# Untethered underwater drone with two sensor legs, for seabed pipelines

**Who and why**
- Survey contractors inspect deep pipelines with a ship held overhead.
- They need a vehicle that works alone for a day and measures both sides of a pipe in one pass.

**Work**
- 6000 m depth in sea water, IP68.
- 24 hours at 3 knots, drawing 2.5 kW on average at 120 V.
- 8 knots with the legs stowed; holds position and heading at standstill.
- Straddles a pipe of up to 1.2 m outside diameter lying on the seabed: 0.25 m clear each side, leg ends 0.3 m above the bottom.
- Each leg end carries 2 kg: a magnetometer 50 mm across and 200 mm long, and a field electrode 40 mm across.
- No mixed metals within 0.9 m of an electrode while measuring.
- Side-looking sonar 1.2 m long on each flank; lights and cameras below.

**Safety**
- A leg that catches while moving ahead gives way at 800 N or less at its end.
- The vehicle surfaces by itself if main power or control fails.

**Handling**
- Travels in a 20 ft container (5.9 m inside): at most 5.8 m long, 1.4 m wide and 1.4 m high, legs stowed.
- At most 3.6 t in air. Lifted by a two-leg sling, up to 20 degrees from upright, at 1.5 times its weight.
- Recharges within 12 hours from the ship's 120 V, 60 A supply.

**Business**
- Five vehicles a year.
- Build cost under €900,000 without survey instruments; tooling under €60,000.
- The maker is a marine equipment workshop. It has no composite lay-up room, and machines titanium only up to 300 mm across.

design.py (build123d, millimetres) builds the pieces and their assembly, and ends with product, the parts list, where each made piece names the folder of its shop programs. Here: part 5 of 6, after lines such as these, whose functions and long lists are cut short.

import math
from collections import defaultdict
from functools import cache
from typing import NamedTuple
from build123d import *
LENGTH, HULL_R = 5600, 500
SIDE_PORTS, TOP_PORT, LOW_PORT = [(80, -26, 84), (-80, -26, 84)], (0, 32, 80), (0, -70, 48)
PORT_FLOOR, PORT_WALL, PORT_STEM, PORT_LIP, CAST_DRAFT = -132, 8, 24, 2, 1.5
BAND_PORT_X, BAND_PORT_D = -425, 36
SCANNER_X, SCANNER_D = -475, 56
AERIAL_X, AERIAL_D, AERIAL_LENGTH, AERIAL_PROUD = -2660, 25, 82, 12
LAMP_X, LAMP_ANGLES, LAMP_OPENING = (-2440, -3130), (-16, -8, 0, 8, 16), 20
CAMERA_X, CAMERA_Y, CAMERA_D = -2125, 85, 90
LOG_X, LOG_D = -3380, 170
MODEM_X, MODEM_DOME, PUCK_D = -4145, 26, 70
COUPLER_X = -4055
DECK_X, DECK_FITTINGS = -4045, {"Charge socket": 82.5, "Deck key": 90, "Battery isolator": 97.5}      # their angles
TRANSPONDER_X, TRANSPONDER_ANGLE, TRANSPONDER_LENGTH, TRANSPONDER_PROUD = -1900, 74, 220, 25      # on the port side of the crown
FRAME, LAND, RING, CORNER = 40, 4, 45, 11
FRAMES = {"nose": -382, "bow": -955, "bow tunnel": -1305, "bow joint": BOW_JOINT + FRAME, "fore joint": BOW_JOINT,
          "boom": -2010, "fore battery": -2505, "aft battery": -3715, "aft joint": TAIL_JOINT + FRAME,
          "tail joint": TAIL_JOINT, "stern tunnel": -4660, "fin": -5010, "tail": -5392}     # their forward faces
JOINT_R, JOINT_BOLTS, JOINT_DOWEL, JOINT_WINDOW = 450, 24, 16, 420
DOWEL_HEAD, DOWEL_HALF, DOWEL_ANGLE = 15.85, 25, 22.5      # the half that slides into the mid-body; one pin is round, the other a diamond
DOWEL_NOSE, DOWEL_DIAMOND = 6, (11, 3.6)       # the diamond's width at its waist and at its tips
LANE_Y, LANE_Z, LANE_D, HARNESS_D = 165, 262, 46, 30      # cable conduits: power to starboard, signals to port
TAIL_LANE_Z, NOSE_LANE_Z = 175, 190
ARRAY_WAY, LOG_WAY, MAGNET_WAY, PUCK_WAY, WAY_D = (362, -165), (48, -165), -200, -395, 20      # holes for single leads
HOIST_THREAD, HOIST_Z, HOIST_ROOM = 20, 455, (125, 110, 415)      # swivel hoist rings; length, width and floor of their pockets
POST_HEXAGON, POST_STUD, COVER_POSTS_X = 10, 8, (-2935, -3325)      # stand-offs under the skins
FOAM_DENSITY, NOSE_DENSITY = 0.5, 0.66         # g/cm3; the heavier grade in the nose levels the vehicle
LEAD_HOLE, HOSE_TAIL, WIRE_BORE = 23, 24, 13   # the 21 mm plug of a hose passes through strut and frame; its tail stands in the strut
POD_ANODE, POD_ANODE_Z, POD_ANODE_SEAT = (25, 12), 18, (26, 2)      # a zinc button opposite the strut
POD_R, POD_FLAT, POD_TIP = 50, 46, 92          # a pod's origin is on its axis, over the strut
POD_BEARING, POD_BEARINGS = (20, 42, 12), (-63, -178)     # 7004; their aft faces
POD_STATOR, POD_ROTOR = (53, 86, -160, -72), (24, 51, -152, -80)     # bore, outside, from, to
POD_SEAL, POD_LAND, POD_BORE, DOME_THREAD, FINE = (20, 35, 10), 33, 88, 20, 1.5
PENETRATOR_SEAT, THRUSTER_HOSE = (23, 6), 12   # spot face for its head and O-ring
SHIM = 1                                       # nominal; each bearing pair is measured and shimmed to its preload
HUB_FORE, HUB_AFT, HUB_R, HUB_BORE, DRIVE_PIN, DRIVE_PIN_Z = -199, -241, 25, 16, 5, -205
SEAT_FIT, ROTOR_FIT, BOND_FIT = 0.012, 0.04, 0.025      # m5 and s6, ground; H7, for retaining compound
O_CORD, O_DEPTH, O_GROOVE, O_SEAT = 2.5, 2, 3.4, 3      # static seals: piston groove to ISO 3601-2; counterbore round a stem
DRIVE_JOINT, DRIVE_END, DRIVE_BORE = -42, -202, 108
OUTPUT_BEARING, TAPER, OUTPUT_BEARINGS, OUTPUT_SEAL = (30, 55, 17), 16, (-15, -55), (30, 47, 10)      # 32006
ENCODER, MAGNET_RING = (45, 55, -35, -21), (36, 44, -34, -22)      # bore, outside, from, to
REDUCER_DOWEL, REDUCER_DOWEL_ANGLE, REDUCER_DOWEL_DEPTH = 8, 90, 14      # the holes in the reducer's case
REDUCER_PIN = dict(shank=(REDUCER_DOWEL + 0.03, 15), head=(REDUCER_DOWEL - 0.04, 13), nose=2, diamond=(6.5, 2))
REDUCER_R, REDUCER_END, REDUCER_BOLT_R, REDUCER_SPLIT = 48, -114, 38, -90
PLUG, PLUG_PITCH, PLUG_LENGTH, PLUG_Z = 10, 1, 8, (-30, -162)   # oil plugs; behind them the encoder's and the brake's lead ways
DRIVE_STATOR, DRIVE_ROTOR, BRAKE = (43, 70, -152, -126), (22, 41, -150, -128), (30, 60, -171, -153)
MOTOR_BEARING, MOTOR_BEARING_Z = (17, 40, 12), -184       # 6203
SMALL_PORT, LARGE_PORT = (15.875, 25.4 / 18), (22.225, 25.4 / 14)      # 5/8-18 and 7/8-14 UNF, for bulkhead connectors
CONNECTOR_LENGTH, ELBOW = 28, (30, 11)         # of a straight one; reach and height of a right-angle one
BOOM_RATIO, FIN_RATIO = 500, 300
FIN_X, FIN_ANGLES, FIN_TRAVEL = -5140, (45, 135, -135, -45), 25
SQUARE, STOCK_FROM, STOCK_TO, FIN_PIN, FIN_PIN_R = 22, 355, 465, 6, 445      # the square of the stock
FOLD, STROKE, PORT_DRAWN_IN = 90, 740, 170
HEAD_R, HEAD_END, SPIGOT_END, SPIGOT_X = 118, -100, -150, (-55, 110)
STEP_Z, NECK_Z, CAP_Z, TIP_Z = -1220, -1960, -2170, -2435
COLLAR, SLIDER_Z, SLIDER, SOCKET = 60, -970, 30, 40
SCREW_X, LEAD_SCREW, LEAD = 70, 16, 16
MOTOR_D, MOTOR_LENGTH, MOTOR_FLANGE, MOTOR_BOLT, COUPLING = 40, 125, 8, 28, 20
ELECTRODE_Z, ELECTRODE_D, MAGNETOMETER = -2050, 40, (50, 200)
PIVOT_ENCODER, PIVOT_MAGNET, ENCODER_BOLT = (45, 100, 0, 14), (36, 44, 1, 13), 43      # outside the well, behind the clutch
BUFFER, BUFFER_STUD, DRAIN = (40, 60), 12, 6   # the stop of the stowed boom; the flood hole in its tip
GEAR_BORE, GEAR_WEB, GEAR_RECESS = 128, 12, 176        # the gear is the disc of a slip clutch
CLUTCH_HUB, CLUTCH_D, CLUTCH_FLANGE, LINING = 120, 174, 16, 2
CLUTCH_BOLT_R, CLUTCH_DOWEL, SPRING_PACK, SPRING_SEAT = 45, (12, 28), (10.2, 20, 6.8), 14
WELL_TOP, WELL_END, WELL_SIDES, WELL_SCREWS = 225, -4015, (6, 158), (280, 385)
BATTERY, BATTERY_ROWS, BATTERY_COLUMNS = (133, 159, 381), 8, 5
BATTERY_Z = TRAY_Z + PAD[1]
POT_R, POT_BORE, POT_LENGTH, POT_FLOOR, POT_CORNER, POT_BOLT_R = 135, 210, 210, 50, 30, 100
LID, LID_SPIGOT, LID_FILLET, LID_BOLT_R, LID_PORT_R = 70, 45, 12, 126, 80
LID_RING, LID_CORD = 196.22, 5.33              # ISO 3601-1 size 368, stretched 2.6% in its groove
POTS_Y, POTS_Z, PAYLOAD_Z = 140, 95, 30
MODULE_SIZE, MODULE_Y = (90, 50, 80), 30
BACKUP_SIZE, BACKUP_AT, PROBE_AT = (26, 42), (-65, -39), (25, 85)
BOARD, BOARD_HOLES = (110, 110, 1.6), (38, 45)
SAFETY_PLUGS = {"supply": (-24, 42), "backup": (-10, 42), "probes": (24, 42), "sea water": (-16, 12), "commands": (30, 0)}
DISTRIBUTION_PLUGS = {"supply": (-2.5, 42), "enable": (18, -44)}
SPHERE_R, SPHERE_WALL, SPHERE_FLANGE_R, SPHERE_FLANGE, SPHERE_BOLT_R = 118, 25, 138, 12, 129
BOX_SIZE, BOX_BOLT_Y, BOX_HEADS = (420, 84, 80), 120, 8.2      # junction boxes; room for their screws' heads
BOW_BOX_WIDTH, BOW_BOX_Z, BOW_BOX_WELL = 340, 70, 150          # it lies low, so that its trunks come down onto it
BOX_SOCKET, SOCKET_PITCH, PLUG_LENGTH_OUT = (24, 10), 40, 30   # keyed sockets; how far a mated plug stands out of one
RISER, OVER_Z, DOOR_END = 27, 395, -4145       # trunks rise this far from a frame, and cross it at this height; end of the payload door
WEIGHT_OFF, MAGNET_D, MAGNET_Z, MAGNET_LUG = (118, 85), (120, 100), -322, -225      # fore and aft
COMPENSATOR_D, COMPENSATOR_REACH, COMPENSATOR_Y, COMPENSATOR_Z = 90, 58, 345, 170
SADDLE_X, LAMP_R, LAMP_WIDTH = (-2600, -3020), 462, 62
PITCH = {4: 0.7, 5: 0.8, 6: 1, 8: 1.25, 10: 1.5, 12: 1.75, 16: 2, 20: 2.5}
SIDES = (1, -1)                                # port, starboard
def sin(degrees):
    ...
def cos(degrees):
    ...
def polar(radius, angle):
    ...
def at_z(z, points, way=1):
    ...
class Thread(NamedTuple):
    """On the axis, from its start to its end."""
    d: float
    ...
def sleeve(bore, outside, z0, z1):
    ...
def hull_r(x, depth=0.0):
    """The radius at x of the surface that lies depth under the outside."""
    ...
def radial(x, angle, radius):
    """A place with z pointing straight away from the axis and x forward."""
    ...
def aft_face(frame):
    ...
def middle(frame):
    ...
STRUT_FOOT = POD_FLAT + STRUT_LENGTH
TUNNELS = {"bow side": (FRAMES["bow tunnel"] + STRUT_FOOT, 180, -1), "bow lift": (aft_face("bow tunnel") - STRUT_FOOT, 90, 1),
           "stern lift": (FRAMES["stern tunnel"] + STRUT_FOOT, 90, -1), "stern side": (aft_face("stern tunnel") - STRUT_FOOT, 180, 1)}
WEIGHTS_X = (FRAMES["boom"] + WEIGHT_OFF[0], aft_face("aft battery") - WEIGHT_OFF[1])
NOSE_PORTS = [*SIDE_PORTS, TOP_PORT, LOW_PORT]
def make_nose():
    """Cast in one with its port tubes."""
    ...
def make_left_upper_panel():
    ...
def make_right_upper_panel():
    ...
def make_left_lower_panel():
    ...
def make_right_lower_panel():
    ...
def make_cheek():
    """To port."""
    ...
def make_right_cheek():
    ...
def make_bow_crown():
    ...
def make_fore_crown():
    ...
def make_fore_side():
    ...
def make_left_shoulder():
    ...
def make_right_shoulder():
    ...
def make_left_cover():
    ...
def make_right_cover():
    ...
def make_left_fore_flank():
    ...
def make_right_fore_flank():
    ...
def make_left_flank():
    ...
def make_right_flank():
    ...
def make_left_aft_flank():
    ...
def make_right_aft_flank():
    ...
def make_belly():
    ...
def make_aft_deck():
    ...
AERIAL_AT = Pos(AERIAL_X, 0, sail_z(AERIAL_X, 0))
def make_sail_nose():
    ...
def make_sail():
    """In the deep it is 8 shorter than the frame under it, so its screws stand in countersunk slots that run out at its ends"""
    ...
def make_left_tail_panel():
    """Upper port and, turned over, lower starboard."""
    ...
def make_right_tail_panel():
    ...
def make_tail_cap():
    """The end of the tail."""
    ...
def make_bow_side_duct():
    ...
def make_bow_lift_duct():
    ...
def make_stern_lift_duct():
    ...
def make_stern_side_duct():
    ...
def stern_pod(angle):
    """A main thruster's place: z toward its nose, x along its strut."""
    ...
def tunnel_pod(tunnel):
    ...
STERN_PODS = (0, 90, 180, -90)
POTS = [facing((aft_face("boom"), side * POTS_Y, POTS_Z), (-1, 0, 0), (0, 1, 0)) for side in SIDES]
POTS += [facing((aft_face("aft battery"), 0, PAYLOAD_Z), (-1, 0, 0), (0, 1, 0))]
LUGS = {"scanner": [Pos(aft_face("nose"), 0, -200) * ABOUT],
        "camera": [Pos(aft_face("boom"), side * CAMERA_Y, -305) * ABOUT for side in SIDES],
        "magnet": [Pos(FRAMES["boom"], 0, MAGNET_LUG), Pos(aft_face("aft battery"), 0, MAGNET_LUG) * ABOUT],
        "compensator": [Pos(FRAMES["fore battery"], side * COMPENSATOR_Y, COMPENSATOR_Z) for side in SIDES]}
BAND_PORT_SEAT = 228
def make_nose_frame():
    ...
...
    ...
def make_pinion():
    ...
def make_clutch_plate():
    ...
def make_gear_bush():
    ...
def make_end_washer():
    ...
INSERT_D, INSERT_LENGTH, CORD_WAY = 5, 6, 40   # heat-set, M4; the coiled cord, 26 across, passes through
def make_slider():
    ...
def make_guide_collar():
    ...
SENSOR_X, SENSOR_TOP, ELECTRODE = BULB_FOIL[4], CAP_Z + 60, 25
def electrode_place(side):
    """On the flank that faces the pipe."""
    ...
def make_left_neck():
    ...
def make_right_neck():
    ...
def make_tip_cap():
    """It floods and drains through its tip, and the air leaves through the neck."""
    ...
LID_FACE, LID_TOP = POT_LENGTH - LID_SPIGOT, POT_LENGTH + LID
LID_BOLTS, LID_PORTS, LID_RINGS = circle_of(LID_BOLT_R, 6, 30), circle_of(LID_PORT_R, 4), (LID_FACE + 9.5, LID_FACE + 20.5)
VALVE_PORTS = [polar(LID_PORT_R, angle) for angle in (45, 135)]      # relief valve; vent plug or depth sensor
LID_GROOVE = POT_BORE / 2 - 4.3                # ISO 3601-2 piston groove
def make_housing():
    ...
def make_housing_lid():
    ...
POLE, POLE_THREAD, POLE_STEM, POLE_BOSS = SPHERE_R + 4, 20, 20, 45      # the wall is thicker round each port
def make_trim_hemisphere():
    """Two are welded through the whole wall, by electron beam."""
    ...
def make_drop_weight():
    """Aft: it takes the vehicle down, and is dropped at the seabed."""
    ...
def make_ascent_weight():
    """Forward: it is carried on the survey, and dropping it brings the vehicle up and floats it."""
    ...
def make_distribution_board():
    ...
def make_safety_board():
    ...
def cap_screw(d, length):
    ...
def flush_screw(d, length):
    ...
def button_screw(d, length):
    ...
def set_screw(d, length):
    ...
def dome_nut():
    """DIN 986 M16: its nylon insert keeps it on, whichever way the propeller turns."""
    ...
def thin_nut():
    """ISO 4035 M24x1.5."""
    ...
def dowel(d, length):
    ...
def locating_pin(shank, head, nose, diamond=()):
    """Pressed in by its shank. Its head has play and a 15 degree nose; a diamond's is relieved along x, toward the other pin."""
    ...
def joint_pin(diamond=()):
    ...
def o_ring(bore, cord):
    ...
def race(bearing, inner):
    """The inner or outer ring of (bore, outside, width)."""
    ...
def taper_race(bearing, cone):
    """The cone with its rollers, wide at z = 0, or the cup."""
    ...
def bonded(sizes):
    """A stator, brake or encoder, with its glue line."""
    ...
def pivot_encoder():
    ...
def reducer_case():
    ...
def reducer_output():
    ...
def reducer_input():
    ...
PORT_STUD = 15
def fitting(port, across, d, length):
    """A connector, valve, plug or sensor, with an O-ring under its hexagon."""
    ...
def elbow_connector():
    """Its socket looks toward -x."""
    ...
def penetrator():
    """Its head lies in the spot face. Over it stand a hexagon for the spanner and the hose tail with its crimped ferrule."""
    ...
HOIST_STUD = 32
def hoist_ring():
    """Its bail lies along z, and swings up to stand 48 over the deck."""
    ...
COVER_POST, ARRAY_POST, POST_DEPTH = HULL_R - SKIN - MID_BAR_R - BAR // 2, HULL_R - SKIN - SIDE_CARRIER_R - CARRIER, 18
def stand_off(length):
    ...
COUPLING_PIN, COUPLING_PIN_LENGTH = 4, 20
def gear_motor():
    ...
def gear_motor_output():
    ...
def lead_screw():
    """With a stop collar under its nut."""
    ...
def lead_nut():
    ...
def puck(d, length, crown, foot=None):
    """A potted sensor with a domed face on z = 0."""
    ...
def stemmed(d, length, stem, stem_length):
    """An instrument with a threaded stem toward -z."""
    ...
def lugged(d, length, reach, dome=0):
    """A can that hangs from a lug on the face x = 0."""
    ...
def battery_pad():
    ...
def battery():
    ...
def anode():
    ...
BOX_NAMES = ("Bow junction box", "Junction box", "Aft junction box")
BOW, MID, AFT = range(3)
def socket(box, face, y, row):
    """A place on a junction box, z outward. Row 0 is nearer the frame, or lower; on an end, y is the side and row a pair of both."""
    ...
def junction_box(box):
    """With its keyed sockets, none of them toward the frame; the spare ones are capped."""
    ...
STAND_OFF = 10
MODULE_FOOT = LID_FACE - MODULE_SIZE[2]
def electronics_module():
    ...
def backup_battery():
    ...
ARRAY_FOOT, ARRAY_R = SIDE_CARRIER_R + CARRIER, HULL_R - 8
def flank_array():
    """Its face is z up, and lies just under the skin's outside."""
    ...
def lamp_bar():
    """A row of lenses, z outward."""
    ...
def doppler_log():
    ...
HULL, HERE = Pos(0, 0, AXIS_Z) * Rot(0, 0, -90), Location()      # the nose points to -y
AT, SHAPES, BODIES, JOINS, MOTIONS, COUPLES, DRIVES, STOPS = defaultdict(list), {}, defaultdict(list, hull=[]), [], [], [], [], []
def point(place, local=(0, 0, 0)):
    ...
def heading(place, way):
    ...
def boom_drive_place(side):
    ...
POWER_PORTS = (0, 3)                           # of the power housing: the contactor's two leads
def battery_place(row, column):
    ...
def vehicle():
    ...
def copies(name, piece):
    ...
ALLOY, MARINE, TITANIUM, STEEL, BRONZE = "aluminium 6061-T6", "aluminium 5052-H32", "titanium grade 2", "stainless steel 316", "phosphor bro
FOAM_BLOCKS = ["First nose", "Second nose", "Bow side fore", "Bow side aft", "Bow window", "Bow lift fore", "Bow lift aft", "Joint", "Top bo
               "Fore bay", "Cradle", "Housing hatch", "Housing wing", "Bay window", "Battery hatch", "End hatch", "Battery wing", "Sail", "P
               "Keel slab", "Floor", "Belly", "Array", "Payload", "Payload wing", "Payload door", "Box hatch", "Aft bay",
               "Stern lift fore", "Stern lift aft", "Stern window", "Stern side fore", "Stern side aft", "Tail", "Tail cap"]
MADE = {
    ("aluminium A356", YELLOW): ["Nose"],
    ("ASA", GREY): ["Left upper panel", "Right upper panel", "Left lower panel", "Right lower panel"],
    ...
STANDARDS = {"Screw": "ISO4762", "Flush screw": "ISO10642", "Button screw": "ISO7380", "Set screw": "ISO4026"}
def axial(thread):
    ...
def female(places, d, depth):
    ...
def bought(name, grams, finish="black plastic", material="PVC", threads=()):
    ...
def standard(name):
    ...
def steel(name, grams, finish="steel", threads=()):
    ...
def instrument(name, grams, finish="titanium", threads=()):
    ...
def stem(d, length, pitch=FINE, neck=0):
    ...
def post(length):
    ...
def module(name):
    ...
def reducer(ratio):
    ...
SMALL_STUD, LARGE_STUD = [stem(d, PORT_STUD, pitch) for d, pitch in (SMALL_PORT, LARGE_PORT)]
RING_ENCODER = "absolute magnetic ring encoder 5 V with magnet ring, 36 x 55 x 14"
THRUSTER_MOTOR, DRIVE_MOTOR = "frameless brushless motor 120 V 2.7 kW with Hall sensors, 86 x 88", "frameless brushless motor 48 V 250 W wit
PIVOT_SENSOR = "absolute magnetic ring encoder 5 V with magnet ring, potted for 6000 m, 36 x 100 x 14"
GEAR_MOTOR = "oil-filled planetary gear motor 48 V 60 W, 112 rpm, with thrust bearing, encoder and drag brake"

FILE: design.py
SCREW_SET = "lead screw Tr16x16 P4 with flanged nut and stop collar"
O_RINGS = {"Pod O-ring": POD_BORE - 2 * O_DEPTH, "Drive O-ring": DRIVE_BORE - 2 * O_DEPTH, "Dome O-ring": DOME_THREAD, "Port O-ring": POLE_THREAD}
BOUGHT = {
    "Thruster stator": steel(THRUSTER_MOTOR, 2100, "copper"), "Thruster rotor": steel(THRUSTER_MOTOR, 850),
    "Drive stator": steel(DRIVE_MOTOR, 420, "copper"), "Drive rotor": steel(DRIVE_MOTOR, 150),
    "Brake": steel("spring-applied brake 24 V 8 W, 0.8 N m", 260, "blackened steel"), "Brake hub": steel("spring-applied brake 24 V 8 W, 0.8 N m", 35),
    "Ring encoder": bought(RING_ENCODER, 30, "aluminium", ALLOY), "Encoder magnet ring": steel(RING_ENCODER, 40),
    "Pivot encoder": bought(PIVOT_SENSOR, 130), "Pivot magnet ring": steel(PIVOT_SENSOR, 40),
    "Boom buffer": bought("rubber buffer 40 x 60 with stainless stud M8", 95, "black rubber", "rubber NBR", stem(8, BUFFER_STUD, PITCH[8])),
    "Pod shim": steel("shim ring DIN 988 30 x 42, chosen in steps of 0.02", 5), "Output shim": steel("shim ring DIN 988 45 x 55, chosen in steps of 0.02", 6),
    "Clutch lining": bought("woven friction lining for wet torque limiters, 128 x 174 x 2", 35, "brown plastic", "phenolic laminate"),
    "Spring pack": steel("pack of six stainless disc springs DIN 2093 A 20, two nests of three, 4.25 kN as fitted", 12, "stainless steel"),
    "Pod bearing outer ring": steel("angular contact bearing 7004, 20 x 42 x 12", 45), "Pod bearing inner ring": steel("angular contact bearing 7004, 20 x 42 x 12", 22),
    "Output bearing cup": steel("tapered roller bearing 32006, 30 x 55 x 17", 100), "Output bearing cone": steel("tapered roller bearing 32006, 30 x 55 x 17", 70),
    "Motor bearing outer ring": {"bought": "BEARING 6203"}, "Motor bearing inner ring": {"bought": "BEARING 6203"},
    **reducer(BOOM_RATIO), **reducer(FIN_RATIO),
    "Gear motor": steel(GEAR_MOTOR, 900), "Gear motor output": steel(GEAR_MOTOR, 150),
    "Lead screw": steel(SCREW_SET, 1100), "Lead nut": bought(SCREW_SET, 250, "bronze", BRONZE),
    "Pod seal": bought("twin lip shaft seal 20 x 35 x 10, FKM, 5 bar", 25, "black rubber", "rubber FKM"),
    "Output seal": bought("twin lip shaft seal 30 x 47 x 10, NBR", 20, "black rubber", "rubber NBR"),
    **{name: {"bought": f"ORING {bore}x{O_CORD}", "material": "rubber NBR"} for name, bore in O_RINGS.items()},
    "Lid O-ring": {"bought": f"ORING {LID_RING}x{LID_CORD}", "material": "rubber NBR"},
    "Dome nut": steel("self-locking cap nut with nylon insert, DIN 986 M16", 46, "stainless steel", [axial(Thread(HUB_BORE, PITCH[HUB_BORE], 0, 20))]),
    "Stem nut": standard("ISO4035 M24x1.5"), "Drive pin": standard(f"ISO2338 {DRIVE_PIN}x{PIN_LENGTH}"),
    "Fin pin": standard(f"ISO2338 {FIN_PIN}x{FIN_PIN_LENGTH}"), "Coupling pin": standard(f"ISO2338 {COUPLING_PIN}x{COUPLING_PIN_LENGTH}"),
    "Joint dowel": standard(f"round locating pin, shank {JOINT_DOWEL} m6, head {DOWEL_HEAD} with taper nose"),
    "Diamond pin": standard(f"diamond locating pin, shank {JOINT_DOWEL} m6, head {DOWEL_HEAD} with taper nose"),
    "Insert": {"bought": f"INSERT M4x{INSERT_LENGTH}", "finish": "titanium", "material": TITANIUM},      # no galvanic couple near the electrodes
    "Flush screw M4x10": {"bought": "ISO10642 M4x10", "finish": "titanium", "material": TITANIUM},
    "Reducer dowel": bought("hardened diamond locating pin, shank {} s6 x {}, head {:g} x {} with taper nose".format(REDUCER_DOWEL, REDUCER_PIN["shank"][1], *REDUCER_PIN["head"]),
                            9, "stainless steel", "stainless steel 440C"),
    "Clutch dowel": standard("ISO2338 {}x{}".format(*CLUTCH_DOWEL)),
    "Cover stand-off": post(COVER_POST), "Array stand-off": post(ARRAY_POST),
    "Hoist ring": steel("swivel hoist ring M20, duplex steel, 3 t in every direction", 1100, "stainless steel", stem(HOIST_THREAD, HOIST_STUD, PITCH[HOIST_THREAD])),
    "Connector": instrument("bulkhead connector 7/8-14 UNF with O-ring, keyed, 21 contacts of 10 A, 1000 bar", 90, threads=LARGE_STUD),
    "Power connector": instrument("single-pole bulkhead connector 7/8-14 UNF with O-ring, keyed, 300 A, 500 A for 30 s, 1000 bar", 120, threads=LARGE_STUD),
    "Oil connector": instrument("right-angle bulkhead connector 5/8-18 UNF with O-ring, swivel body and oil passage, keyed", 55, threads=SMALL_STUD),
    "Penetrator": instrument("penetrator 5/8-18 UNF with an O-ring under its head, hose tail and crimped ferrule for 12 mm oil-filled hose", 35, threads=SMALL_STUD),
    "Relief valve": instrument("relief valve 5/8-18 UNF with O-ring, opens outward at 1 bar, 1000 bar outside", 35, threads=SMALL_STUD),
    "Vent plug": instrument("vent and vacuum test plug 5/8-18 UNF with O-ring, 1000 bar", 30, threads=SMALL_STUD),
    "Depth sensor": instrument("depth sensor 12 V, 0 to 700 bar, with sea water switch 3 A, 5/8-18 UNF with O-ring, 1000 bar proof", 60, threads=SMALL_STUD),
    "Leak probe": bought("leak probe with two contacts", 2), "Backup battery": bought("lithium primary battery 21 V 0.8 Ah, 1 A, with protection board, fuse and thermistor", 160),
    "Oil plug": steel("sealing plug DIN 906 M10x1", 4, "stainless steel", [axial(Thread(PLUG, PLUG_PITCH, 0, -PLUG_LENGTH, True))]),
    **{f"Cable sleeve {d}": bought(f"rubber sleeve {d} x {FRAME}", d / 4, "black rubber", "rubber NBR") for d in (WAY_D, HARNESS_D, LANE_D)},
    "Anode": bought("zinc anode 100 x 40 x 20", 550, "zinc", "zinc"),
    "Pod anode": bought("zinc button anode 25 x 12 with stud M6", 42, "zinc", "zinc", stem(6, POST_STUD, PITCH[6])),
    "Battery pad": {"bought": "self-adhesive ribbed rubber strip 100 x 3, squeezed to 2", "material": "rubber NBR"},
    "Battery": bought("pressure-tolerant lithium-ion battery 30 V 1.5 kWh, 30 A, 50 A for 30 s, with protection board, fuse, thermistor and an output switch on an enable loop",
                      13840, "#d8d8d0 plastic"),
    **{name: bought(f"oil-filled junction box, {count} keyed sockets: 120 V 500 A bars, fuses, motor drivers to 60 A, 48 V 1.5 kW converter", grams)
       for name, count, grams in zip(BOX_NAMES, (16, 52, 40), (4600, 6400, 6100))},
    "Oil compensator": bought("oil compensator 0.7 litre, 0.5 bar", 1600),
    "Vehicle computer": module("vehicle computer 24 V 30 W"), "Network switch": module("Ethernet switch 24 V 5 W"),
    "Main contactor": module("main contactor module 120 V 500 A with precharge, 24 V coil"), "Power converter": module("isolated converter 120 V to 24 V 20 A and 12 V 4 A, 600 W"),
    "Payload processor": module("payload processor 24 V 45 W"),
    "Trim pump": instrument("sea water trim pump 48 V 200 W with valves and pick-up hose, 800 bar", 1300, threads=stem(POLE_THREAD, POLE_STEM - 3, neck=O_SEAT)),
    "Fill sensor": instrument("pressure and humidity sensor 12 V, 1000 bar outside", 120, threads=stem(POLE_THREAD, POLE_STEM - 3, neck=O_SEAT)),
    **{name: bought(f"permanent holding magnet {newtons} N with two separate release coils 24 V 15 W, potted", grams, "zinc steel", "mild steel S235")
       for name, newtons, grams in (("Ascent magnet", 2000, 6000), ("Holding magnet", 1200, 4200))},
    "Transponder": instrument("acoustic transponder and modem 24 V 20 W for 6000 m, with own primary cell, mission timer and two release outputs", 2000, "#e2c418 plastic"),
    "Charge socket": instrument("wet-mate charging socket 120 V 60 A with sealing cap, 1000 bar", 150, "black plastic"),
    "Battery isolator": instrument("wet-mate isolator: socket with shorting plug for the batteries' enable loop, 1000 bar", 150, "red plastic"),
    "Obstacle sonar": instrument("obstacle sonar head 24 V 10 W", 400, "black plastic", stem(PORT_STEM, 24)),
    "Nose camera": instrument("camera 12 V 3 W with sapphire window", 150, "black plastic", stem(PORT_STEM, 24)),
    "Laser scanner": instrument("laser line scanner 24 V 8 W", 1100, "chrome"), "Belly camera": instrument("survey camera 24 V 12 W with sapphire window", 3200, "black plastic"),
    "Leak sniffer": instrument("hydrocarbon sensor 12 V 1 W", 120, "black plastic"),
    "Flank array": bought("side-scan sonar array 24 V 25 W, polyurethane face", 17000, "#1c2430 plastic", threads=female(at_z(ARRAY_FOOT, ARRAY_SCREWS, -1), 8, 16)),
    "Lamp bar": bought("potted LED lamp bar 48 V 60 W", 2600, "white plastic", "PC"),
    "Doppler log": instrument("Doppler log with inertial unit 24 V 15 W", 9000, "black plastic", female(at_z(KEEL_UNDER, LOG_SCREWS), 6, 16)),
    "Acoustic modem": instrument("acoustic modem 24 V 20 W", 900, "black plastic"), "Dock coupler": instrument("inductive dock coupler 120 V 2 kW", 1100, "black plastic"),
    "Deck key": bought("magnetic deck key switch 24 V, potted", 90, "red plastic"), "Aerial": bought("VHF, satellite and wireless LAN aerial with recovery strobe, beacon and its own cell, potted", 70),
    "Magnetometer": bought("fluxgate magnetometer 12 V, potted", 800), "Electrode": instrument("silver chloride field electrode", 90, "chrome"),
}
SCREWED = {"Pod nose": pod_nose(), "Pod dome": POD_DOME}


def pieces():
    listed = dict(BOUGHT)
    for (material, finish), names in MADE.items():
        for name in names:
            folder = name.lower().replace(" ", "_")
            listed[name] = {"folder": folder, "material": material, "finish": finish}
            if name in SCREWED:
                listed[name]["threads"] = [axial(thread) for thread in SCREWED[name].threads]
    for block in FOAM_BLOCKS:
        name, density = f"{block} foam", NOSE_DENSITY if "nose" in block else FOAM_DENSITY
        listed[name] = bought(f"rigid syntactic foam block for 6000 m, {density:.2f} g/cm3, crush pressure 80 MPa: {block.lower()}",
                              round(density * SHAPES[name].volume / 1000), "#e2c418 plastic", "epoxy filled with hollow microspheres")
    for name in AT:
        kind, _, size = name.rpartition(" ")
        if kind in STANDARDS:
            listed.setdefault(name, standard(f"{STANDARDS[kind]} {size}"))
    return listed


# ================================================================ Cables
def cable(d, *way):
    """Straight from corner to corner, with bends of three diameters. A name gives the body of the corners after it."""
    body, corners = "hull", []
    for item in way:
        if isinstance(item, str):
            body = item
        else:
            corners.append((body, Vector(item)))
    ways = [(b - a).normalized() for (_, a), (_, b) in zip(corners, corners[1:])]
    marks = [(*corners[0], ways[0])]
    for (body, corner), before, after in zip(corners[1:], ways, ways[1:]):
        back = (3 * d + 1) * math.tan(math.radians(before.get_angle(after)) / 2)
        marks += [(body, corner - before * back, before), (body, corner + after * back, after)] if back > 0.01 else [(body, corner, before)]
    marks.append((*corners[-1], ways[-1]))
    return {"d": d, "finish": "black rubber", "through": [[body, point(HERE, at), heading(HERE, way)] for body, at, way in marks]}


def inside(place, *points):
    return [(place * Pos(*p)).position for p in points]


def run(y, z, *stations):
    return [(x, y, z) for x in stations]


LID_PLUG = LID_TOP + CONNECTOR_LENGTH
STRUT_EXIT = STRUT_FOOT + FRAME
POWER_CORE, BOW_CORE, SIGNAL_TRUNK, HARNESS, CHARGE_LEAD = 13, 9, 16, 12, 11      # the cores are 50 and 16 mm2
CLEAR_OF_PLUG = BOX_SOCKET[1] + PLUG_LENGTH_OUT + 18


def plugged(box, face, y, row, out=CLEAR_OF_PLUG):
    """The mouth of a socket, and a corner that far from the box."""
    return inside(socket(box, face, y, row), (0, 0, BOX_SOCKET[1]), (0, 0, out))


def over_frame(box, column, row, y, z):
    """From the top of a box, through the frame's window, and down into a groove of the battery hatches."""
    x = BAY[0] - RISER if box == MID else BAY[1] + RISER
    return [*plugged(box, "top", column, row, OVER_Z - BOX_OVER), (x, y, OVER_Z), (x, y, z)]


def into_bow_box(column, row, y, z):
    """From a conduit."""
    mouth, corner = plugged(BOW, "top", column, row)
    return [(corner.X, y, z), corner, mouth]


def forward_from_mid_box(column, y, z):
    """Over the housings' lids, into a conduit."""
    mouth, corner = plugged(MID, "front", column, 0)
    return [mouth, corner, (corner.X + 80, y, z)]


def up_to_mid_box(column, row, y, z):
    mouth, corner = plugged(MID, "under", column, row)
    return [(corner.X, y, z), corner, mouth]


def drive_plug(at):
    return inside(at, (CONNECTOR_AT[0] - ELBOW[0], 0, DRIVE_END - ELBOW[1]))[0]


def pod_lead(at):
    """From a pod's penetrator, through its strut and what that stands on."""
    return inside(at, (POD_FLAT + HOSE_TAIL, 0, 0), (STRUT_EXIT + 3 * THRUSTER_HOSE + 1, 0, 0))


def motor_leads():
    """Inside the pods and drives: phases (4 mm2 in a pod) with Hall sensors, encoders, brakes."""
    for at in [stern_pod(angle) for angle in STERN_PODS] + [tunnel_pod(tunnel) for tunnel in TUNNELS]:
        for d, y, z in ((3.2, 1.7, 1), (3.2, -1.7, 1), (3.2, 0, -2), (2, 3, -2)):
            yield cable(d, *inside(at, (POD_FLAT, y, z), (-WIRE_WAY - z, y, z), (-WIRE_WAY - z, y, POD_STATOR[3])))
    for at in [boom_drive_place(side) for side in SIDES] + [fin_drive_place(angle) for angle in FIN_ANGLES]:
        turn = REDUCER_END - 2
        start = (*CONNECTOR_AT, DRIVE_END + PORT_STUD)
        yield cable(3, *inside(at, start, (*CONNECTOR_AT, turn), (25, -11, turn), (25, -11, DRIVE_STATOR[3])))
        yield cable(2, *inside(at, start, (*CONNECTOR_AT, REDUCER_END - 14), (*ENCODER_WAY, REDUCER_END - 1), (*ENCODER_WAY, PLUG_Z[0]), (OUTPUT_BEARING[1] / 2, 0, PLUG_Z[0])))
    for at in map(boom_drive_place, SIDES):
        yield cable(2, *inside(at, start, (*CONNECTOR_AT, PLUG_Z[1]), (BRAKE[1] / 2, 0, PLUG_Z[1])))


def to_board(at, d, plug, *way):
    """Past the board's edge, and round into a plug on it."""
    (x, y), low = plug, POT_FLOOR + 5
    return cable(d, *inside(at, *way, (*way[-1][:2], low), (x, -y, low), (x, -y, MODULE_FOOT - STAND_OFF - BOARD[2])))


def housing_leads():
    """Inside the housings: connectors to modules and boards; backup battery, leak probes, depth sensor and sea water switch."""
    control, power = POTS[:2]
    stud, below, end, flank = LID_TOP - PORT_STUD, LID_FACE - 25, MODULE_SIZE[0] / 2, MODULE_Y + MODULE_SIZE[1] / 2
    for at in POTS:
        for k, (port, terminal) in enumerate(zip(LID_PORTS, ((end, -20), (0, flank), (-end, 20), (0, -flank)))):
            d = POWER_CORE if at is power and k in POWER_PORTS else 6
            yield cable(d, *inside(at, (*port, stud), (*port, below), (*terminal, below - math.dist(port, terminal))))
        probe = (*PROBE_AT, LID_FACE - 4)
        if at is control:
            yield to_board(at, 2, SAFETY_PLUGS["probes"], probe)
        else:
            yield cable(2, *inside(at, probe, (*PROBE_AT, below), (5, LID_PORT_R, below), (5, LID_PORT_R, stud)))
    for at, from_lid, from_module in ((control, SAFETY_PLUGS["supply"], SAFETY_PLUGS["commands"]), (power, DISTRIBUTION_PLUGS["enable"], DISTRIBUTION_PLUGS["supply"])):
        yield to_board(at, 4, from_lid, (-LID_PORT_R, -5.5, stud))
        yield to_board(at, 4, from_module, (end, MODULE_Y, MODULE_FOOT + 10), (end + 20, MODULE_Y, MODULE_FOOT + 10))
    (x, y), (plug_x, plug_y) = BACKUP_AT, SAFETY_PLUGS["backup"]
    for pole in range(2):
        yield to_board(control, 1.5, (plug_x + 2.5 * pole, plug_y), (x, y - 10 - 3 * pole, MODULE_FOOT))
    x, y = VALVE_PORTS[1]
    yield to_board(control, 2, SAFETY_PLUGS["sea water"], (x - 1.5, y + 1.5, stud))
    yield cable(2, *inside(control, (x + 1, y - 1, stud), (x + 1, y - 1, below), (-end, flank - 10, below - 15)))

def supply_cables():
    top, aft = BATTERY_Z + BATTERY[2] + 16, battery_place(BATTERY_ROWS - 1, 0).position.X
    for column, y in ((-100, 10 - LANE_Y), (-20, 0), (140, LANE_Y - 10)):
        yield cable(HARNESS, *over_frame(MID, column, 0, y, top), (aft, y, top))
    for side in SIDES:
        mouth, corner = plugged(MID, "end", side, (1, 0), 2 * BATTERY[1] - BOX_SIDE)
        yield cable(HARNESS, mouth, corner, *run(corner.Y, top, FRAMES["fore battery"] + 5, aft))
    for d, column, row, y, z in ((POWER_CORE, -180, 0, -LANE_Y - 12, -2), (POWER_CORE, -140, 0, -LANE_Y - 1, 9),
                                 (SIGNAL_TRUNK, 180, 1, LANE_Y + 9, 2), (CHARGE_LEAD, 100, 0, LANE_Y - 10, 10)):
        yield cable(d, *over_frame(MID, column, row, y, LANE_Z + z), *over_frame(AFT, column, row, y, LANE_Z + z)[::-1])
    for d, column, bow_socket, y, z in ((BOW_CORE, -180, (-140, 0), -LANE_Y - 6, LANE_Z - 12), (BOW_CORE, -140, (-100, 0), 6 - LANE_Y, LANE_Z - 12),
                                        (SIGNAL_TRUNK, 180, (140, 1), LANE_Y + 9, LANE_Z + 4)):
        yield cable(d, *forward_from_mid_box(column, y, z), *into_bow_box(*bow_socket, y, z))
    for lug, side in zip(LUGS["compensator"], SIDES):  # oil hoses
        mouth, corner = plugged(MID, "end", side, (1, 1), COMPENSATOR_Y - BOX_SIDE)
        yield cable(8, mouth, corner, (corner.X, corner.Y, lug.position.Z - 15))
    for at, side in zip(POTS, SIDES):
        for k, plug in enumerate(inside(at, *[(*port, LID_PLUG) for port in LID_PORTS])):
            d, outboard = POWER_CORE if side < 0 and k in POWER_PORTS else 10, side * plug.Y > POTS_Y + 1
            if plug.Z > POTS_Z + 1:                    # the upper lead hangs in a loop
                x, low = plug.X - PLUG_LENGTH_OUT - 3 * POWER_CORE - 1, POTS_Z - 40
                yield cable(d, plug, (x, plug.Y, plug.Z), (x, plug.Y, low), *up_to_mid_box(side * 60, 0, side * 60, low))
            else:
                yield cable(d, plug, *up_to_mid_box(*((side * 180, 0) if outboard else (round(plug.Y), 1)), plug.Y, plug.Z))
    for (piece, angle), column in zip(DECK_FITTINGS.items(), (60, 20, -60)):
        y, z = polar(KEY_SEAT + 8, angle)
        mouth, corner = plugged(AFT, "top", column, 1, OVER_Z - BOX_OVER - 10)
        yield cable(CHARGE_LEAD if piece == "Charge socket" else 4, mouth, corner, (corner.X - 100, column, corner.Z), *run(y, z, WELL_END + 30, DECK_X + BAND_PORT_D / 2))


NOSE_SOCKETS = ((-60, 1), (-20, 1), (20, 1), (-60, 0), (-20, 0), (60, 1), (20, 0), (60, 0), (100, 0))


def bow_cables():
    along = lambda k, x: (x, 9 * (k % 3 - 1), NOSE_LANE_Z - 14 + 9 * (k // 3))
    out = lambda k: [*plugged(BOW, "top", *NOSE_SOCKETS[k], along(k, 0)[2] - BOW_BOX_Z - BOX_SIZE[1] / 2), along(k, FRAMES["bow"] + BOW_BOX_WELL - 15)]
    stems, sphere = PORT_FLOOR - 24, FRAMES["nose"] + SPHERE_FLANGE
    for k, (y, z, d) in zip((5, 3, 7, 8), NOSE_PORTS):
        aside = y or 40 * (z < 0)
        yield cable(6, *out(k), along(k, -300), (stems - 42, aside, 95), (stems - 42, aside if z < 0 and y else y, z), (stems, y, z))
    yield cable(6, *out(4), along(4, -310), (sphere + POLE + 15, 0, 100), (sphere + POLE + 15, 0, 15))
    yield cable(6, *out(1), along(1, sphere - POLE - 35), (sphere - POLE - 35, 0, 35))
    for k, side in ((2, 1), (0, -1)):
        yield cable(6, *out(k), along(k, -480), (-440, side * 120, 90), (-432, side * 165, 0), (-432, side * BAND_PORT_SEAT, 0))
    yield cable(6, *out(6), along(6, -520), (-520, -52, 60), (-520, -52, -50), (SCANNER_X - 15, -12, -135), (SCANNER_X - 15, -12, LUGS["scanner"][0].position.Z - 15))
    for tunnel, column, y in (("bow side", -140, -LANE_Y - 4), ("bow lift", -100, 9 - LANE_Y)):
        lead = pod_lead(tunnel_pod(tunnel))
        yield cable(THRUSTER_HOSE, *lead, (lead[1].X, y, LANE_Z), *into_bow_box(column, 1, y, LANE_Z))


def boom_cables(name, side):
    """Through the hollow pivot, where it twists. From the head down through the slider to the neck it is a coiled cord, 26 across
    and 600 long when closed, which the stroke draws out from 900 to 1640; drawn as its axis"""
    at, slide, x = boom_place(side), name + " extension", FRAMES["fore battery"] + BOX_SIZE[2] + 36
    low = at * Pos(0, 0, PORT_DRAWN_IN * (side > 0))
    plug = drive_plug(boom_drive_place(side))
    yield cable(8, *plugged(MID, "end", side, (0, 1), 165), (x, side * 425, 180), (x, plug.Y, plug.Z), plug)
    out, spliced = inside(at, (0, side * (PIVOT_WALL + 40), 0), (-90, side * (PIVOT_WALL + 40), 0))
    yield cable(3, *inside(at, *[(-20, side * (PIVOT_WALL + across), 30) for across in (PIVOT_ENCODER[3], 40)]), spliced)      # the pivot's encoder
    mouth, corner = plugged(MID, "end", side, (0, 0), 65)
    yield cable(6, mouth, corner, corner - (0, 0, 50), (x, side * 400, 170), (x, side * 400, -100), (x, out.Y, out.Z), out,
                name, *inside(at, (0, 0, 0), (0, 0, SPIGOT_END - 30)),
                slide, *inside(low, (0, 0, NECK_Z + SOCKET + 100), (SENSOR_X - 18, side * 8, NECK_Z + SOCKET + 40), (SENSOR_X - 18, side * 8, SENSOR_TOP)))
    yield cable(4, name, *inside(at, (0, 0, SPIGOT_END - 30), (20, 0, SPIGOT_END - MOTOR_FLANGE / 2), (SCREW_X - MOTOR_BOLT - 8, 0, SPIGOT_END - MOTOR_FLANGE / 2)))
    yield cable(3, slide, *inside(low, (SENSOR_X - 16, side * 4, ELECTRODE_Z + 30), (SENSOR_X - 16, side * 4, ELECTRODE_Z)), *inside(low * electrode_place(side), (0, 0, -ELECTRODE)))


def mid_body_cables():
    x = FRAMES["fore battery"] + 35
    for side in SIDES:
        camera = (CAMERA_X - 20, side * (CAMERA_Y - 25))
        yield cable(6, *[(*camera, z) for z in (LUGS["camera"][0].position.Z - 15, -150)], *up_to_mid_box(side * 180, 1, camera[1], -150))
        y, z = ARRAY_WAY
        yield cable(8, (ARRAY_LEAD[0], side * (ARRAY_FOOT + z * sin(20)) / cos(20), z), *run(side * y, z, ARRAY_LEAD[0], x), *up_to_mid_box(side * 140, 0, side * 160, 20))
    for angle, lamp_socket in zip(LAMP_ANGLES, ((-100, 0), (-20, 0), (-20, 1), (20, 0), (100, 0))):
        foot, = inside(radial(x, angle - 90, LAMP_R), (0, 0, 0))
        yield cable(6, foot, (x, foot.Y, foot.Z + 22), (x, 0.65 * foot.Y, KEEL_UNDER - 6), (x, 0.65 * foot.Y, KEEL_UNDER + 40), (x, 0.3 * foot.Y, -220),
                    *up_to_mid_box(*lamp_socket, lamp_socket[0], -60))
    yield cable(6, (LOG_X, LOG_WAY[0], KEEL_UNDER + 160), (LOG_X, *LOG_WAY), *up_to_mid_box(100, 1, *LOG_WAY))
    yield cable(6, (WEIGHTS_X[0], 0, MAGNET_LUG - 15), (WEIGHTS_X[0], 0, MAGNET_WAY), *up_to_mid_box(20, 1, 0, MAGNET_WAY))
    foot, (mouth, corner) = AERIAL_AT.position.Z + AERIAL_PROUD - AERIAL_LENGTH, plugged(MID, "top", 20, 0, HULL_R + 30 - BOX_OVER)
    yield cable(6, mouth, corner, *run(0, corner.Z, BAY[0], AERIAL_X), (AERIAL_X, 0, foot))
    # The transponder has a lead to the box, and one of its own to the ascent magnet's second coil
    y, z, foot = LANE_Y - 10, LANE_Z - 4, -TRANSPONDER_LENGTH
    yield cable(6, *forward_from_mid_box(140, y, z), (TRANSPONDER_X - 5, y, z), (TRANSPONDER_X - 5, *TRANSPONDER_WAY), *inside(TRANSPONDER_AT, (-5, 0, foot)))
    yield cable(6, *inside(TRANSPONDER_AT, (5, 0, foot), (5, 0, MAGNET_WAY - HULL_R - TRANSPONDER_PROUD)), (TRANSPONDER_X + 5, -35, MAGNET_LUG - 15))


def aft_cables():
    """The box's outer sockets serve the tail, by the conduits; the inner ones what lies under the box."""
    def to_tail(side, k, x):
        pitch = THRUSTER_HOSE + 0.5
        y, z = side * (LANE_Y + pitch * (k % 3 - 1)), LANE_Z + pitch * (0.5 - k // 3)
        return [*plugged(AFT, "front", side * (100 + SOCKET_PITCH * (k % 3)), 1 - k // 3), *run(y, z, WELL_END + 25, WELL_END - 80),
                *run(y, z - LANE_Z + TAIL_LANE_Z, MID_BODY[1] + 30, x)]

    down = lambda column, row, x: plugged(AFT, "front", column, row, aft_face("aft battery") - BOX_SIZE[2] - x)
    near, far = DOOR_END + 25, DOOR_END + 10           # behind the payload housing's plugs
    for port, column in zip(LID_PORTS, (60, -20, -60, 20)):
        plug, = inside(POTS[2], (*port, LID_PLUG))
        yield cable(8, *down(column, 0, near), *[(near, 2 * column, PAYLOAD_Z + LID_PORT_R)] * (column == -20), (near, plug.Y, plug.Z), plug)
    yield cable(6, *down(20, 1, far), (far, 8, -PUCK_SEAT))
    yield cable(8, *down(-20, 1, far), (far, -10, MAGNET_WAY), (COUPLER_X, -10, 70 - PUCK_SEAT), (COUPLER_X, -10, -PUCK_SEAT))
    yield cable(6, *down(60, 1, far), (far, 22, -60), *run(20, MAGNET_WAY, far, WEIGHTS_X[1]), (WEIGHTS_X[1], 20, MAGNET_LUG - 15))
    for tunnel, k in (("stern lift", 0), ("stern side", 4)):
        lead = pod_lead(tunnel_pod(tunnel))
        yield cable(THRUSTER_HOSE, *to_tail(-1, k, lead[1].X), *lead[::-1])
    window, past = middle("fin") + 4, aft_face("fin") + 3
    for angle, side, k in zip(STERN_PODS, (1, 1, -1, -1), (5, 0, 2, 3)):
        lead = pod_lead(stern_pod(angle))
        ways = {0: [(190, 85)], 90: [(75, 190)], 180: [(-190, 85)], -90: [(-20, -20), (-70, -190)]}[angle]
        yield cable(THRUSTER_HOSE, *to_tail(side, k, past), *[(past, *way) for way in ways], *lead[::-1])
    for angle, k in zip(FIN_ANGLES, (3, 5, 1, 4)):
        plug = drive_plug(fin_drive_place(angle))
        yield cable(8, *to_tail(1 if cos(angle) > 0 else -1, k, window), (window, plug.Y, plug.Z), plug)
    sphere, hole = FRAMES["tail"] + SPHERE_FLANGE, polar(NOSE_LANE_Z - 10, 45)
    between = lambda k, z: [*to_tail(1, k, window), *run(105, z, window, FIN_X - 95)]
    yield cable(6, *between(1, 5), (sphere + POLE + 15, 60, 0), (sphere + POLE + 15, 15, 0))
    yield cable(6, *between(2, -5), (FIN_X - 95, 70, 70), *run(*hole, FIN_X - 130, aft_face("tail") - 15), (sphere - POLE - 25, 55, 55), (sphere - POLE - 25, *polar(35, 45)))


def cables():
    return [*supply_cables(), *bow_cables(), *boom_cables("port boom", 1), *boom_cables("starboard boom", -1), *mid_body_cables(), *aft_cables(), *motor_leads(), *housing_leads()]


if __name__ == "__main__":
    order = vehicle()
    assembly = Compound(children=[
        *copies("Nose", make_nose()),  # Nose
        *copies("Left upper panel", make_left_upper_panel()),  # Left upper panel
        *copies("Right upper panel", make_right_upper_panel()),  # Right upper panel
        *copies("Left lower panel", make_left_lower_panel()),  # Left lower panel
        *copies("Right lower panel", make_right_lower_panel()),  # Right lower panel
        *copies("Cheek", make_cheek()),  # Cheek
        *copies("Right cheek", make_right_cheek()),  # Right cheek
        *copies("Bow crown", make_bow_crown()),  # Bow crown
        *copies("Fore crown", make_fore_crown()),  # Fore crown
        *copies("Fore side", make_fore_side()),  # Fore side
        *copies("Left shoulder", make_left_shoulder()),  # Left shoulder
        *copies("Right shoulder", make_right_shoulder()),  # Right shoulder
        *copies("Left flank", make_left_flank()),  # Left flank
        *copies("Right flank", make_right_flank()),  # Right flank
        *copies("Left fore flank", make_left_fore_flank()),  # Left fore flank
        *copies("Right fore flank", make_right_fore_flank()),  # Right fore flank
        *copies("Left aft flank", make_left_aft_flank()),  # Left aft flank
        *copies("Right aft flank", make_right_aft_flank()),  # Right aft flank
        *copies("Belly", make_belly()),  # Belly
        *copies("Aft deck", make_aft_deck()),  # Aft deck
        *copies("Sail nose", make_sail_nose()),  # Sail nose
        *copies("Left tail panel", make_left_tail_panel()),  # Left tail panel
        *copies("Right tail panel", make_right_tail_panel()),  # Right tail panel
        *copies("Tail cap", make_tail_cap()),  # Tail cap
        *copies("Left neck", make_left_neck()),  # Left neck
        *copies("Right neck", make_right_neck()),  # Right neck
        *copies("Tip cap", make_tip_cap()),  # Tip cap
        *copies("Left cover", make_left_cover()),  # Left cover
        *copies("Right cover", make_right_cover()),  # Right cover
        *copies("Sail", make_sail()),  # Sail
        *copies("Left fin half", make_left_fin_half()),  # Left fin half
        *copies("Right fin half", make_right_fin_half()),  # Right fin half
        *copies("Bow side duct", make_bow_side_duct()),  # Bow side duct
        *copies("Bow lift duct", make_bow_lift_duct()),  # Bow lift duct
        *copies("Stern lift duct", make_stern_lift_duct()),  # Stern lift duct
        *copies("Stern side duct", make_stern_side_duct()),  # Stern side duct
        *copies("End joint frame", make_end_joint_frame()),  # End joint frame
        *copies("Mid joint frame", make_mid_joint_frame()),  # Mid joint frame
        *copies("Nose frame", make_nose_frame()),  # Nose frame
        *copies("Bow frame", make_bow_frame()),  # Bow frame
        *copies("Bow tunnel frame", make_bow_tunnel_frame()),  # Bow tunnel frame
        *copies("Boom frame", make_boom_frame()),  # Boom frame
        *copies("Fore battery frame", make_fore_battery_frame()),  # Fore battery frame
        *copies("Aft battery frame", make_aft_battery_frame()),  # Aft battery frame
        *copies("Stern tunnel frame", make_stern_tunnel_frame()),  # Stern tunnel frame
        *copies("Fin frame", make_fin_frame()),  # Fin frame
        *copies("Tail frame", make_tail_frame()),  # Tail frame
        *copies("Stringer", make_stringer()),  # Stringer
        *copies("Mid longeron", make_mid_longeron()),  # Mid longeron
        *copies("Inner well wall", make_inner_well_wall()),  # Inner well wall
        *copies("Left well wall", make_left_well_wall()),  # Left well wall
        *copies("Right well wall", make_right_well_wall()),  # Right well wall
        *copies("Boom head", make_boom_head()),  # Boom head
        *copies("Bow longeron", make_bow_longeron()),  # Bow longeron
        *copies("Tail longeron", make_tail_longeron()),  # Tail longeron
        *copies("Battery bar", make_battery_bar()),  # Battery bar
        *copies("Seam batten", make_seam_batten()),  # Seam batten
        *copies("Tail tie", make_tail_tie()),  # Tail tie
        *copies("Side carrier", make_side_carrier()),  # Side carrier
        *copies("Keel carrier", make_keel_carrier()),  # Keel carrier
        *copies("Lamp saddle", make_lamp_saddle()),  # Lamp saddle
        *copies("Pod bracket", make_pod_bracket()),  # Pod bracket
        *copies("Fin bracket", make_fin_bracket()),  # Fin bracket
        *copies("Drive head", make_drive_head()),  # Drive head
        *copies("Drive can", make_drive_can()),  # Drive can
        *copies("Pod nose", make_pod_nose()),  # Pod nose
        *copies("Pod housing", make_pod_housing()),  # Pod housing
        *copies("Strut", make_strut()),  # Strut
        *copies("Battery tray", make_battery_tray()),  # Battery tray
        *copies("Cleat", make_cleat()),  # Cleat
        *copies("Upper tube", make_upper_tube()),  # Upper tube
        *copies("Lower tube", make_lower_tube()),  # Lower tube
        *copies("Housing", make_housing()),  # Housing
        *copies("Housing lid", make_housing_lid()),  # Housing lid
        *copies("Trim hemisphere", make_trim_hemisphere()),  # Trim hemisphere
        *copies("Pivot shaft", make_pivot_shaft()),  # Pivot shaft
        *copies("Pod shaft", make_pod_shaft()),  # Pod shaft
        *copies("Motor shaft", make_motor_shaft()),  # Motor shaft
        *copies("Pinion shaft", make_pinion_shaft()),  # Pinion shaft
        *copies("Fin shaft", make_fin_shaft()),  # Fin shaft
        *copies("Pinion", make_pinion()),  # Pinion
        *copies("End washer", make_end_washer()),  # End washer
        *copies("Dome ring", make_dome_ring()),  # Dome ring
        *copies("Tunnel rotor", make_tunnel_rotor()),  # Tunnel rotor
        *copies("Boom gear", make_boom_gear()),  # Boom gear
        *copies("Clutch plate", make_clutch_plate()),  # Clutch plate
        *copies("Gear bush", make_gear_bush()),  # Gear bush
        *copies("Left propeller", make_left_propeller()),  # Left propeller
        *copies("Right propeller", make_right_propeller()),  # Right propeller
        *copies("Pod dome", make_pod_dome()),  # Pod dome
        *copies("Pivot bush", make_pivot_bush()),  # Pivot bush
        *copies("Slider", make_slider()),  # Slider
        *copies("Guide collar", make_guide_collar()),  # Guide collar
        *copies("Drop weight", make_drop_weight()),  # Drop weight
        *copies("Ascent weight", make_ascent_weight()),  # Ascent weight
        *copies("Trim plate", make_trim_plate()),  # Trim plate
        *copies("Distribution board", make_distribution_board()),  # Distribution board
        *copies("Safety board", make_safety_board()),  # Safety board
        *copies("Bow side fore foam", make_bow_side_fore_foam()),  # Bow side fore foam
        *copies("Bow side aft foam", make_bow_side_aft_foam()),  # Bow side aft foam
        *copies("Bow window foam", make_bow_window_foam()),  # Bow window foam
        *copies("Bow lift fore foam", make_bow_lift_fore_foam()),  # Bow lift fore foam
        *copies("Bow lift aft foam", make_bow_lift_aft_foam()),  # Bow lift aft foam
        *copies("Joint foam", make_joint_foam()),  # Joint foam
        *copies("Top bolt cover foam", make_top_bolt_cover_foam()),  # Top bolt cover foam
        *copies("Side bolt cover foam", make_side_bolt_cover_foam()),  # Side bolt cover foam
        *copies("Sail foam", make_sail_foam()),  # Sail foam
        *copies("Fore bay foam", make_fore_bay_foam()),  # Fore bay foam
        *copies("Packer foam", make_packer_foam()),  # Packer foam
        *copies("Payload door foam", make_payload_door_foam()),  # Payload door foam
        *copies("Box hatch foam", make_box_hatch_foam()),  # Box hatch foam
        *copies("Stern lift fore foam", make_stern_lift_fore_foam()),  # Stern lift fore foam
        *copies("Stern lift aft foam", make_stern_lift_aft_foam()),  # Stern lift aft foam
        *copies("Stern window foam", make_stern_window_foam()),  # Stern window foam
        *copies("Stern side aft foam", make_stern_side_aft_foam()),  # Stern side aft foam
        *copies("Tail foam", make_tail_foam()),  # Tail foam
        *copies("Tail cap foam", make_tail_cap_foam()),  # Tail cap foam
        *copies("First nose foam", make_first_nose_foam()),  # First nose foam
        *copies("Second nose foam", make_second_nose_foam()),  # Second nose foam
        *copies("Cradle foam", make_cradle_foam()),  # Cradle foam
        *copies("Housing hatch foam", make_housing_hatch_foam()),  # Housing hatch foam
        *copies("Housing wing foam", make_housing_wing_foam()),  # Housing wing foam
        *copies("Bay window foam", make_bay_window_foam()),  # Bay window foam
        *copies("Battery hatch foam", make_battery_hatch_foam()),  # Battery hatch foam
        *copies("End hatch foam", make_end_hatch_foam()),  # End hatch foam
        *copies("Battery wing foam", make_battery_wing_foam()),  # Battery wing foam
        *copies("Bilge foam", make_bilge_foam()),  # Bilge foam
        *copies("Keel foam", make_keel_foam()),  # Keel foam
        *copies("Keel slab foam", make_keel_slab_foam()),  # Keel slab foam
        *copies("Floor foam", make_floor_foam()),  # Floor foam
        *copies("Belly foam", make_belly_foam()),  # Belly foam
        *copies("Array foam", make_array_foam()),  # Array foam
        *copies("Payload foam", make_payload_foam()),  # Payload foam
        *copies("Payload wing foam", make_payload_wing_foam()),  # Payload wing foam
        *copies("Aft bay foam", make_aft_bay_foam()),  # Aft bay foam
        *copies("Stern side fore foam", make_stern_side_fore_foam()),  # Stern side fore foam
        *copies("Thruster stator", bonded(POD_STATOR)),  # Thruster stator
        *copies("Thruster rotor", sleeve(*POD_ROTOR)),  # Thruster rotor
        *copies("Drive stator", bonded(DRIVE_STATOR)),  # Drive stator
        *copies("Drive rotor", sleeve(*DRIVE_ROTOR)),  # Drive rotor
        *copies("Brake", bonded(BRAKE)),  # Brake
        *copies("Brake hub", sleeve(MOTOR_SEATS[0] + BOND_FIT, BRAKE[0] - 0.4, *BRAKE[2:])),  # Brake hub
        *copies("Ring encoder", bonded(ENCODER)),  # Ring encoder
        *copies("Encoder magnet ring", sleeve(*MAGNET_RING)),  # Encoder magnet ring
        *copies("Pivot encoder", pivot_encoder()),  # Pivot encoder
        *copies("Pivot magnet ring", sleeve(*PIVOT_MAGNET)),  # Pivot magnet ring
        *copies("Boom buffer", stemmed(*BUFFER, 8, BUFFER_STUD)),  # Boom buffer
        *copies("Pod shim", sleeve(30, POD_BEARING[1], 0, SHIM)),  # Pod shim
        *copies("Output shim", sleeve(45, OUTPUT_BEARING[1] - 0.1, 0, SHIM)),  # Output shim
        *copies("Clutch lining", sleeve(GEAR_BORE, CLUTCH_D, 0, LINING)),  # Clutch lining
        *copies("Spring pack", sleeve(*SPRING_PACK[:2], 0, SPRING_PACK[2])),  # Spring pack
        *copies("Pod bearing outer ring", race(POD_BEARING, False)),  # Pod bearing outer ring
        *copies("Pod bearing inner ring", race(POD_BEARING, True)),  # Pod bearing inner ring
        *copies("Output bearing cup", taper_race(OUTPUT_BEARING, False)),  # Output bearing cup
        *copies("Output bearing cone", taper_race(OUTPUT_BEARING, True)),  # Output bearing cone
        *copies("Motor bearing outer ring", race(MOTOR_BEARING, False)),  # Motor bearing outer ring
        *copies("Motor bearing inner ring", race(MOTOR_BEARING, True)),  # Motor bearing inner ring
        *copies("Reducer 500 case", reducer_case()),  # Reducer 500 case
        *copies("Reducer 500 output", reducer_output()),  # Reducer 500 output
        *copies("Reducer 500 input", reducer_input()),  # Reducer 500 input
        *copies("Reducer 300 case", reducer_case()),  # Reducer 300 case
        *copies("Reducer 300 output", reducer_output()),  # Reducer 300 output
        *copies("Reducer 300 input", reducer_input()),  # Reducer 300 input
        *copies("Gear motor", gear_motor()),  # Gear motor
        *copies("Gear motor output", gear_motor_output()),  # Gear motor output
        *copies("Lead screw", lead_screw()),  # Lead screw
        *copies("Lead nut", lead_nut()),  # Lead nut
        *copies("Pod seal", sleeve(*POD_SEAL[:2], 0, POD_SEAL[2])),  # Pod seal
        *copies("Output seal", sleeve(*OUTPUT_SEAL[:2], 0, OUTPUT_SEAL[2])),  # Output seal
        *copies("Pod O-ring", o_ring(O_RINGS["Pod O-ring"], O_CORD)),  # Pod O-ring
        *copies("Drive O-ring", o_ring(O_RINGS["Drive O-ring"], O_CORD)),  # Drive O-ring
        *copies("Dome O-ring", o_ring(O_RINGS["Dome O-ring"], O_CORD)),  # Dome O-ring
        *copies("Port O-ring", o_ring(O_RINGS["Port O-ring"], O_CORD)),  # Port O-ring
        *copies("Lid O-ring", o_ring(2 * LID_GROOVE, LID_CORD)),  # Lid O-ring
        *copies("Dome nut", dome_nut()),  # Dome nut
        *copies("Stem nut", thin_nut()),  # Stem nut
        *copies("Joint dowel", joint_pin()),  # Joint dowel

        *copies("Diamond pin", joint_pin(DOWEL_DIAMOND)),  # Diamond pin
        *copies("Drive pin", dowel(DRIVE_PIN, PIN_LENGTH)),  # Drive pin
        *copies("Fin pin", dowel(FIN_PIN, FIN_PIN_LENGTH)),  # Fin pin
        *copies("Coupling pin", dowel(COUPLING_PIN, COUPLING_PIN_LENGTH)),  # Coupling pin
        *copies("Reducer dowel", locating_pin(**REDUCER_PIN)),  # Reducer dowel
        *copies("Clutch dowel", dowel(*CLUTCH_DOWEL)),  # Clutch dowel
        *copies("Cover stand-off", stand_off(COVER_POST)),  # Cover stand-off
        *copies("Array stand-off", stand_off(ARRAY_POST)),  # Array stand-off
        *copies("Hoist ring", hoist_ring()),  # Hoist ring
        *copies("Insert", sleeve(4, INSERT_D, -INSERT_LENGTH, 0)),  # Insert
        *copies("Connector", fitting(LARGE_PORT, 30, 26, CONNECTOR_LENGTH)),  # Connector
        *copies("Power connector", fitting(LARGE_PORT, 30, 24, CONNECTOR_LENGTH)),  # Power connector
        *copies("Relief valve", fitting(SMALL_PORT, 22, 19, 22)),  # Relief valve
        *copies("Vent plug", fitting(SMALL_PORT, 22, 19, 14)),  # Vent plug
        *copies("Depth sensor", fitting(SMALL_PORT, 22, 21, CONNECTOR_LENGTH)),  # Depth sensor
        *copies("Leak probe", sleeve(0, 12, -4, 0)),  # Leak probe
        *copies("Backup battery", backup_battery()),  # Backup battery
        *copies("Oil connector", elbow_connector()),  # Oil connector
        *copies("Penetrator", penetrator()),  # Penetrator
        *copies("Oil plug", set_screw(PLUG, PLUG_LENGTH)),  # Oil plug
        *copies("Cable sleeve 20", sleeve(WAY_D - 3, WAY_D - 0.1, 0, FRAME)),  # Cable sleeve 20
        *copies("Cable sleeve 30", sleeve(HARNESS_D - 3, HARNESS_D - 0.1, 0, FRAME)),  # Cable sleeve 30
        *copies("Cable sleeve 46", sleeve(LANE_D - 3, LANE_D - 0.1, 0, FRAME)),  # Cable sleeve 46
        *copies("Anode", anode()),  # Anode
        *copies("Pod anode", stemmed(*POD_ANODE, 6, POST_STUD)),  # Pod anode
        *copies("Battery pad", battery_pad()),  # Battery pad
        *copies("Battery", battery()),  # Battery
        *copies("Junction box", junction_box(MID)),  # Junction box
        *copies("Bow junction box", junction_box(BOW)),  # Bow junction box
        *copies("Aft junction box", junction_box(AFT)),  # Aft junction box
        *copies("Oil compensator", lugged(COMPENSATOR_D, 200, COMPENSATOR_REACH)),  # Oil compensator
        *copies("Vehicle computer", electronics_module()),  # Vehicle computer
        *copies("Network switch", electronics_module()),  # Network switch
        *copies("Main contactor", electronics_module()),  # Main contactor
        *copies("Power converter", electronics_module()),  # Power converter
        *copies("Payload processor", electronics_module()),  # Payload processor
        *copies("Trim pump", stemmed(70, 55, POLE_THREAD, POLE_STEM - 3)),  # Trim pump
        *copies("Fill sensor", stemmed(30, 30, POLE_THREAD, POLE_STEM - 3)),  # Fill sensor
        *copies("Holding magnet", lugged(MAGNET_D[1], MAGNET_LUG - 15 - MAGNET_Z, WEIGHT_OFF[1])),  # Holding magnet
        *copies("Ascent magnet", lugged(MAGNET_D[0], MAGNET_LUG - 15 - MAGNET_Z, WEIGHT_OFF[0])),  # Ascent magnet
        *copies("Obstacle sonar", stemmed(TOP_PORT[2] - 6, 20, PORT_STEM, 24)),  # Obstacle sonar
        *copies("Nose camera", stemmed(LOW_PORT[2] - 6, 60, PORT_STEM, 24)),  # Nose camera
        *copies("Laser scanner", lugged(SCANNER_D, 72, aft_face("nose") - SCANNER_X, 22)),  # Laser scanner
        *copies("Belly camera", lugged(CAMERA_D, 160, aft_face("boom") - CAMERA_X, 10)),  # Belly camera
        *copies("Leak sniffer", puck(BAND_PORT_D, round(hull_r(BAND_PORT_X)) - BAND_PORT_SEAT, 12, 22)),  # Leak sniffer
        *copies("Flank array", flank_array()),  # Flank array
        *copies("Lamp bar", lamp_bar()),  # Lamp bar
        *copies("Doppler log", doppler_log()),  # Doppler log
        *copies("Acoustic modem", puck(PUCK_D, HULL_R - 2 - PUCK_SEAT, MODEM_DOME)),  # Acoustic modem
        *copies("Transponder", puck(PUCK_D, TRANSPONDER_LENGTH, 12)),  # Transponder
        *copies("Dock coupler", puck(PUCK_D, HULL_R - 2 - PUCK_SEAT, 2)),  # Dock coupler
        *copies("Deck key", puck(BAND_PORT_D, HULL_R - KEY_SEAT, 2)),  # Deck key
        *copies("Charge socket", puck(BAND_PORT_D, HULL_R - KEY_SEAT, 2)),  # Charge socket
        *copies("Battery isolator", puck(BAND_PORT_D, HULL_R - KEY_SEAT, 2)),  # Battery isolator
        *copies("Aerial", puck(AERIAL_D - 0.2, AERIAL_LENGTH, 10)),  # Aerial
        *copies("Magnetometer", sleeve(0, MAGNETOMETER[0], -MAGNETOMETER[1], 0)),  # Magnetometer
        *copies("Electrode", puck(ELECTRODE_D, ELECTRODE, 8)),  # Electrode
        *copies("Button screw M4x8", button_screw(4, 8)),  # Button screw M4x8
        *copies("Button screw M8x20", button_screw(8, 20)),  # Button screw M8x20
        *copies("Button screw M8x30", button_screw(8, 30)),  # Button screw M8x30
        *copies("Flush screw M4x10", flush_screw(4, 10)),  # Flush screw M4x10
        *copies("Flush screw M5x12", flush_screw(5, 12)),  # Flush screw M5x12
        *copies("Flush screw M6x20", flush_screw(6, 20)),  # Flush screw M6x20
        *copies("Flush screw M10x25", flush_screw(10, 25)),  # Flush screw M10x25
        *copies("Screw M5x20", cap_screw(5, 20)),  # Screw M5x20
        *copies("Screw M5x25", cap_screw(5, 25)),  # Screw M5x25
        *copies("Screw M5x90", cap_screw(5, 90)),  # Screw M5x90
        *copies("Screw M6x20", cap_screw(6, 20)),  # Screw M6x20
        *copies("Screw M6x25", cap_screw(6, 25)),  # Screw M6x25
        *copies("Screw M6x35", cap_screw(6, 35)),  # Screw M6x35
        *copies("Screw M6x40", cap_screw(6, 40)),  # Screw M6x40
        *copies("Screw M6x50", cap_screw(6, 50)),  # Screw M6x50
        *copies("Screw M6x55", cap_screw(6, 55)),  # Screw M6x55
        *copies("Screw M8x20", cap_screw(8, 20)),  # Screw M8x20
        *copies("Screw M8x70", cap_screw(8, 70)),  # Screw M8x70
        *copies("Screw M8x90", cap_screw(8, 90)),  # Screw M8x90
        *copies("Screw M8x100", cap_screw(8, 100)),  # Screw M8x100
        *copies("Screw M8x160", cap_screw(8, 160)),  # Screw M8x160
        *copies("Screw M10x25", cap_screw(10, 25)),  # Screw M10x25
        *copies("Screw M10x40", cap_screw(10, 40)),  # Screw M10x40
        *copies("Screw M10x50", cap_screw(10, 50)),  # Screw M10x50
        *copies("Screw M10x60", cap_screw(10, 60)),  # Screw M10x60
        *copies("Screw M12x50", cap_screw(12, 50)),  # Screw M12x50
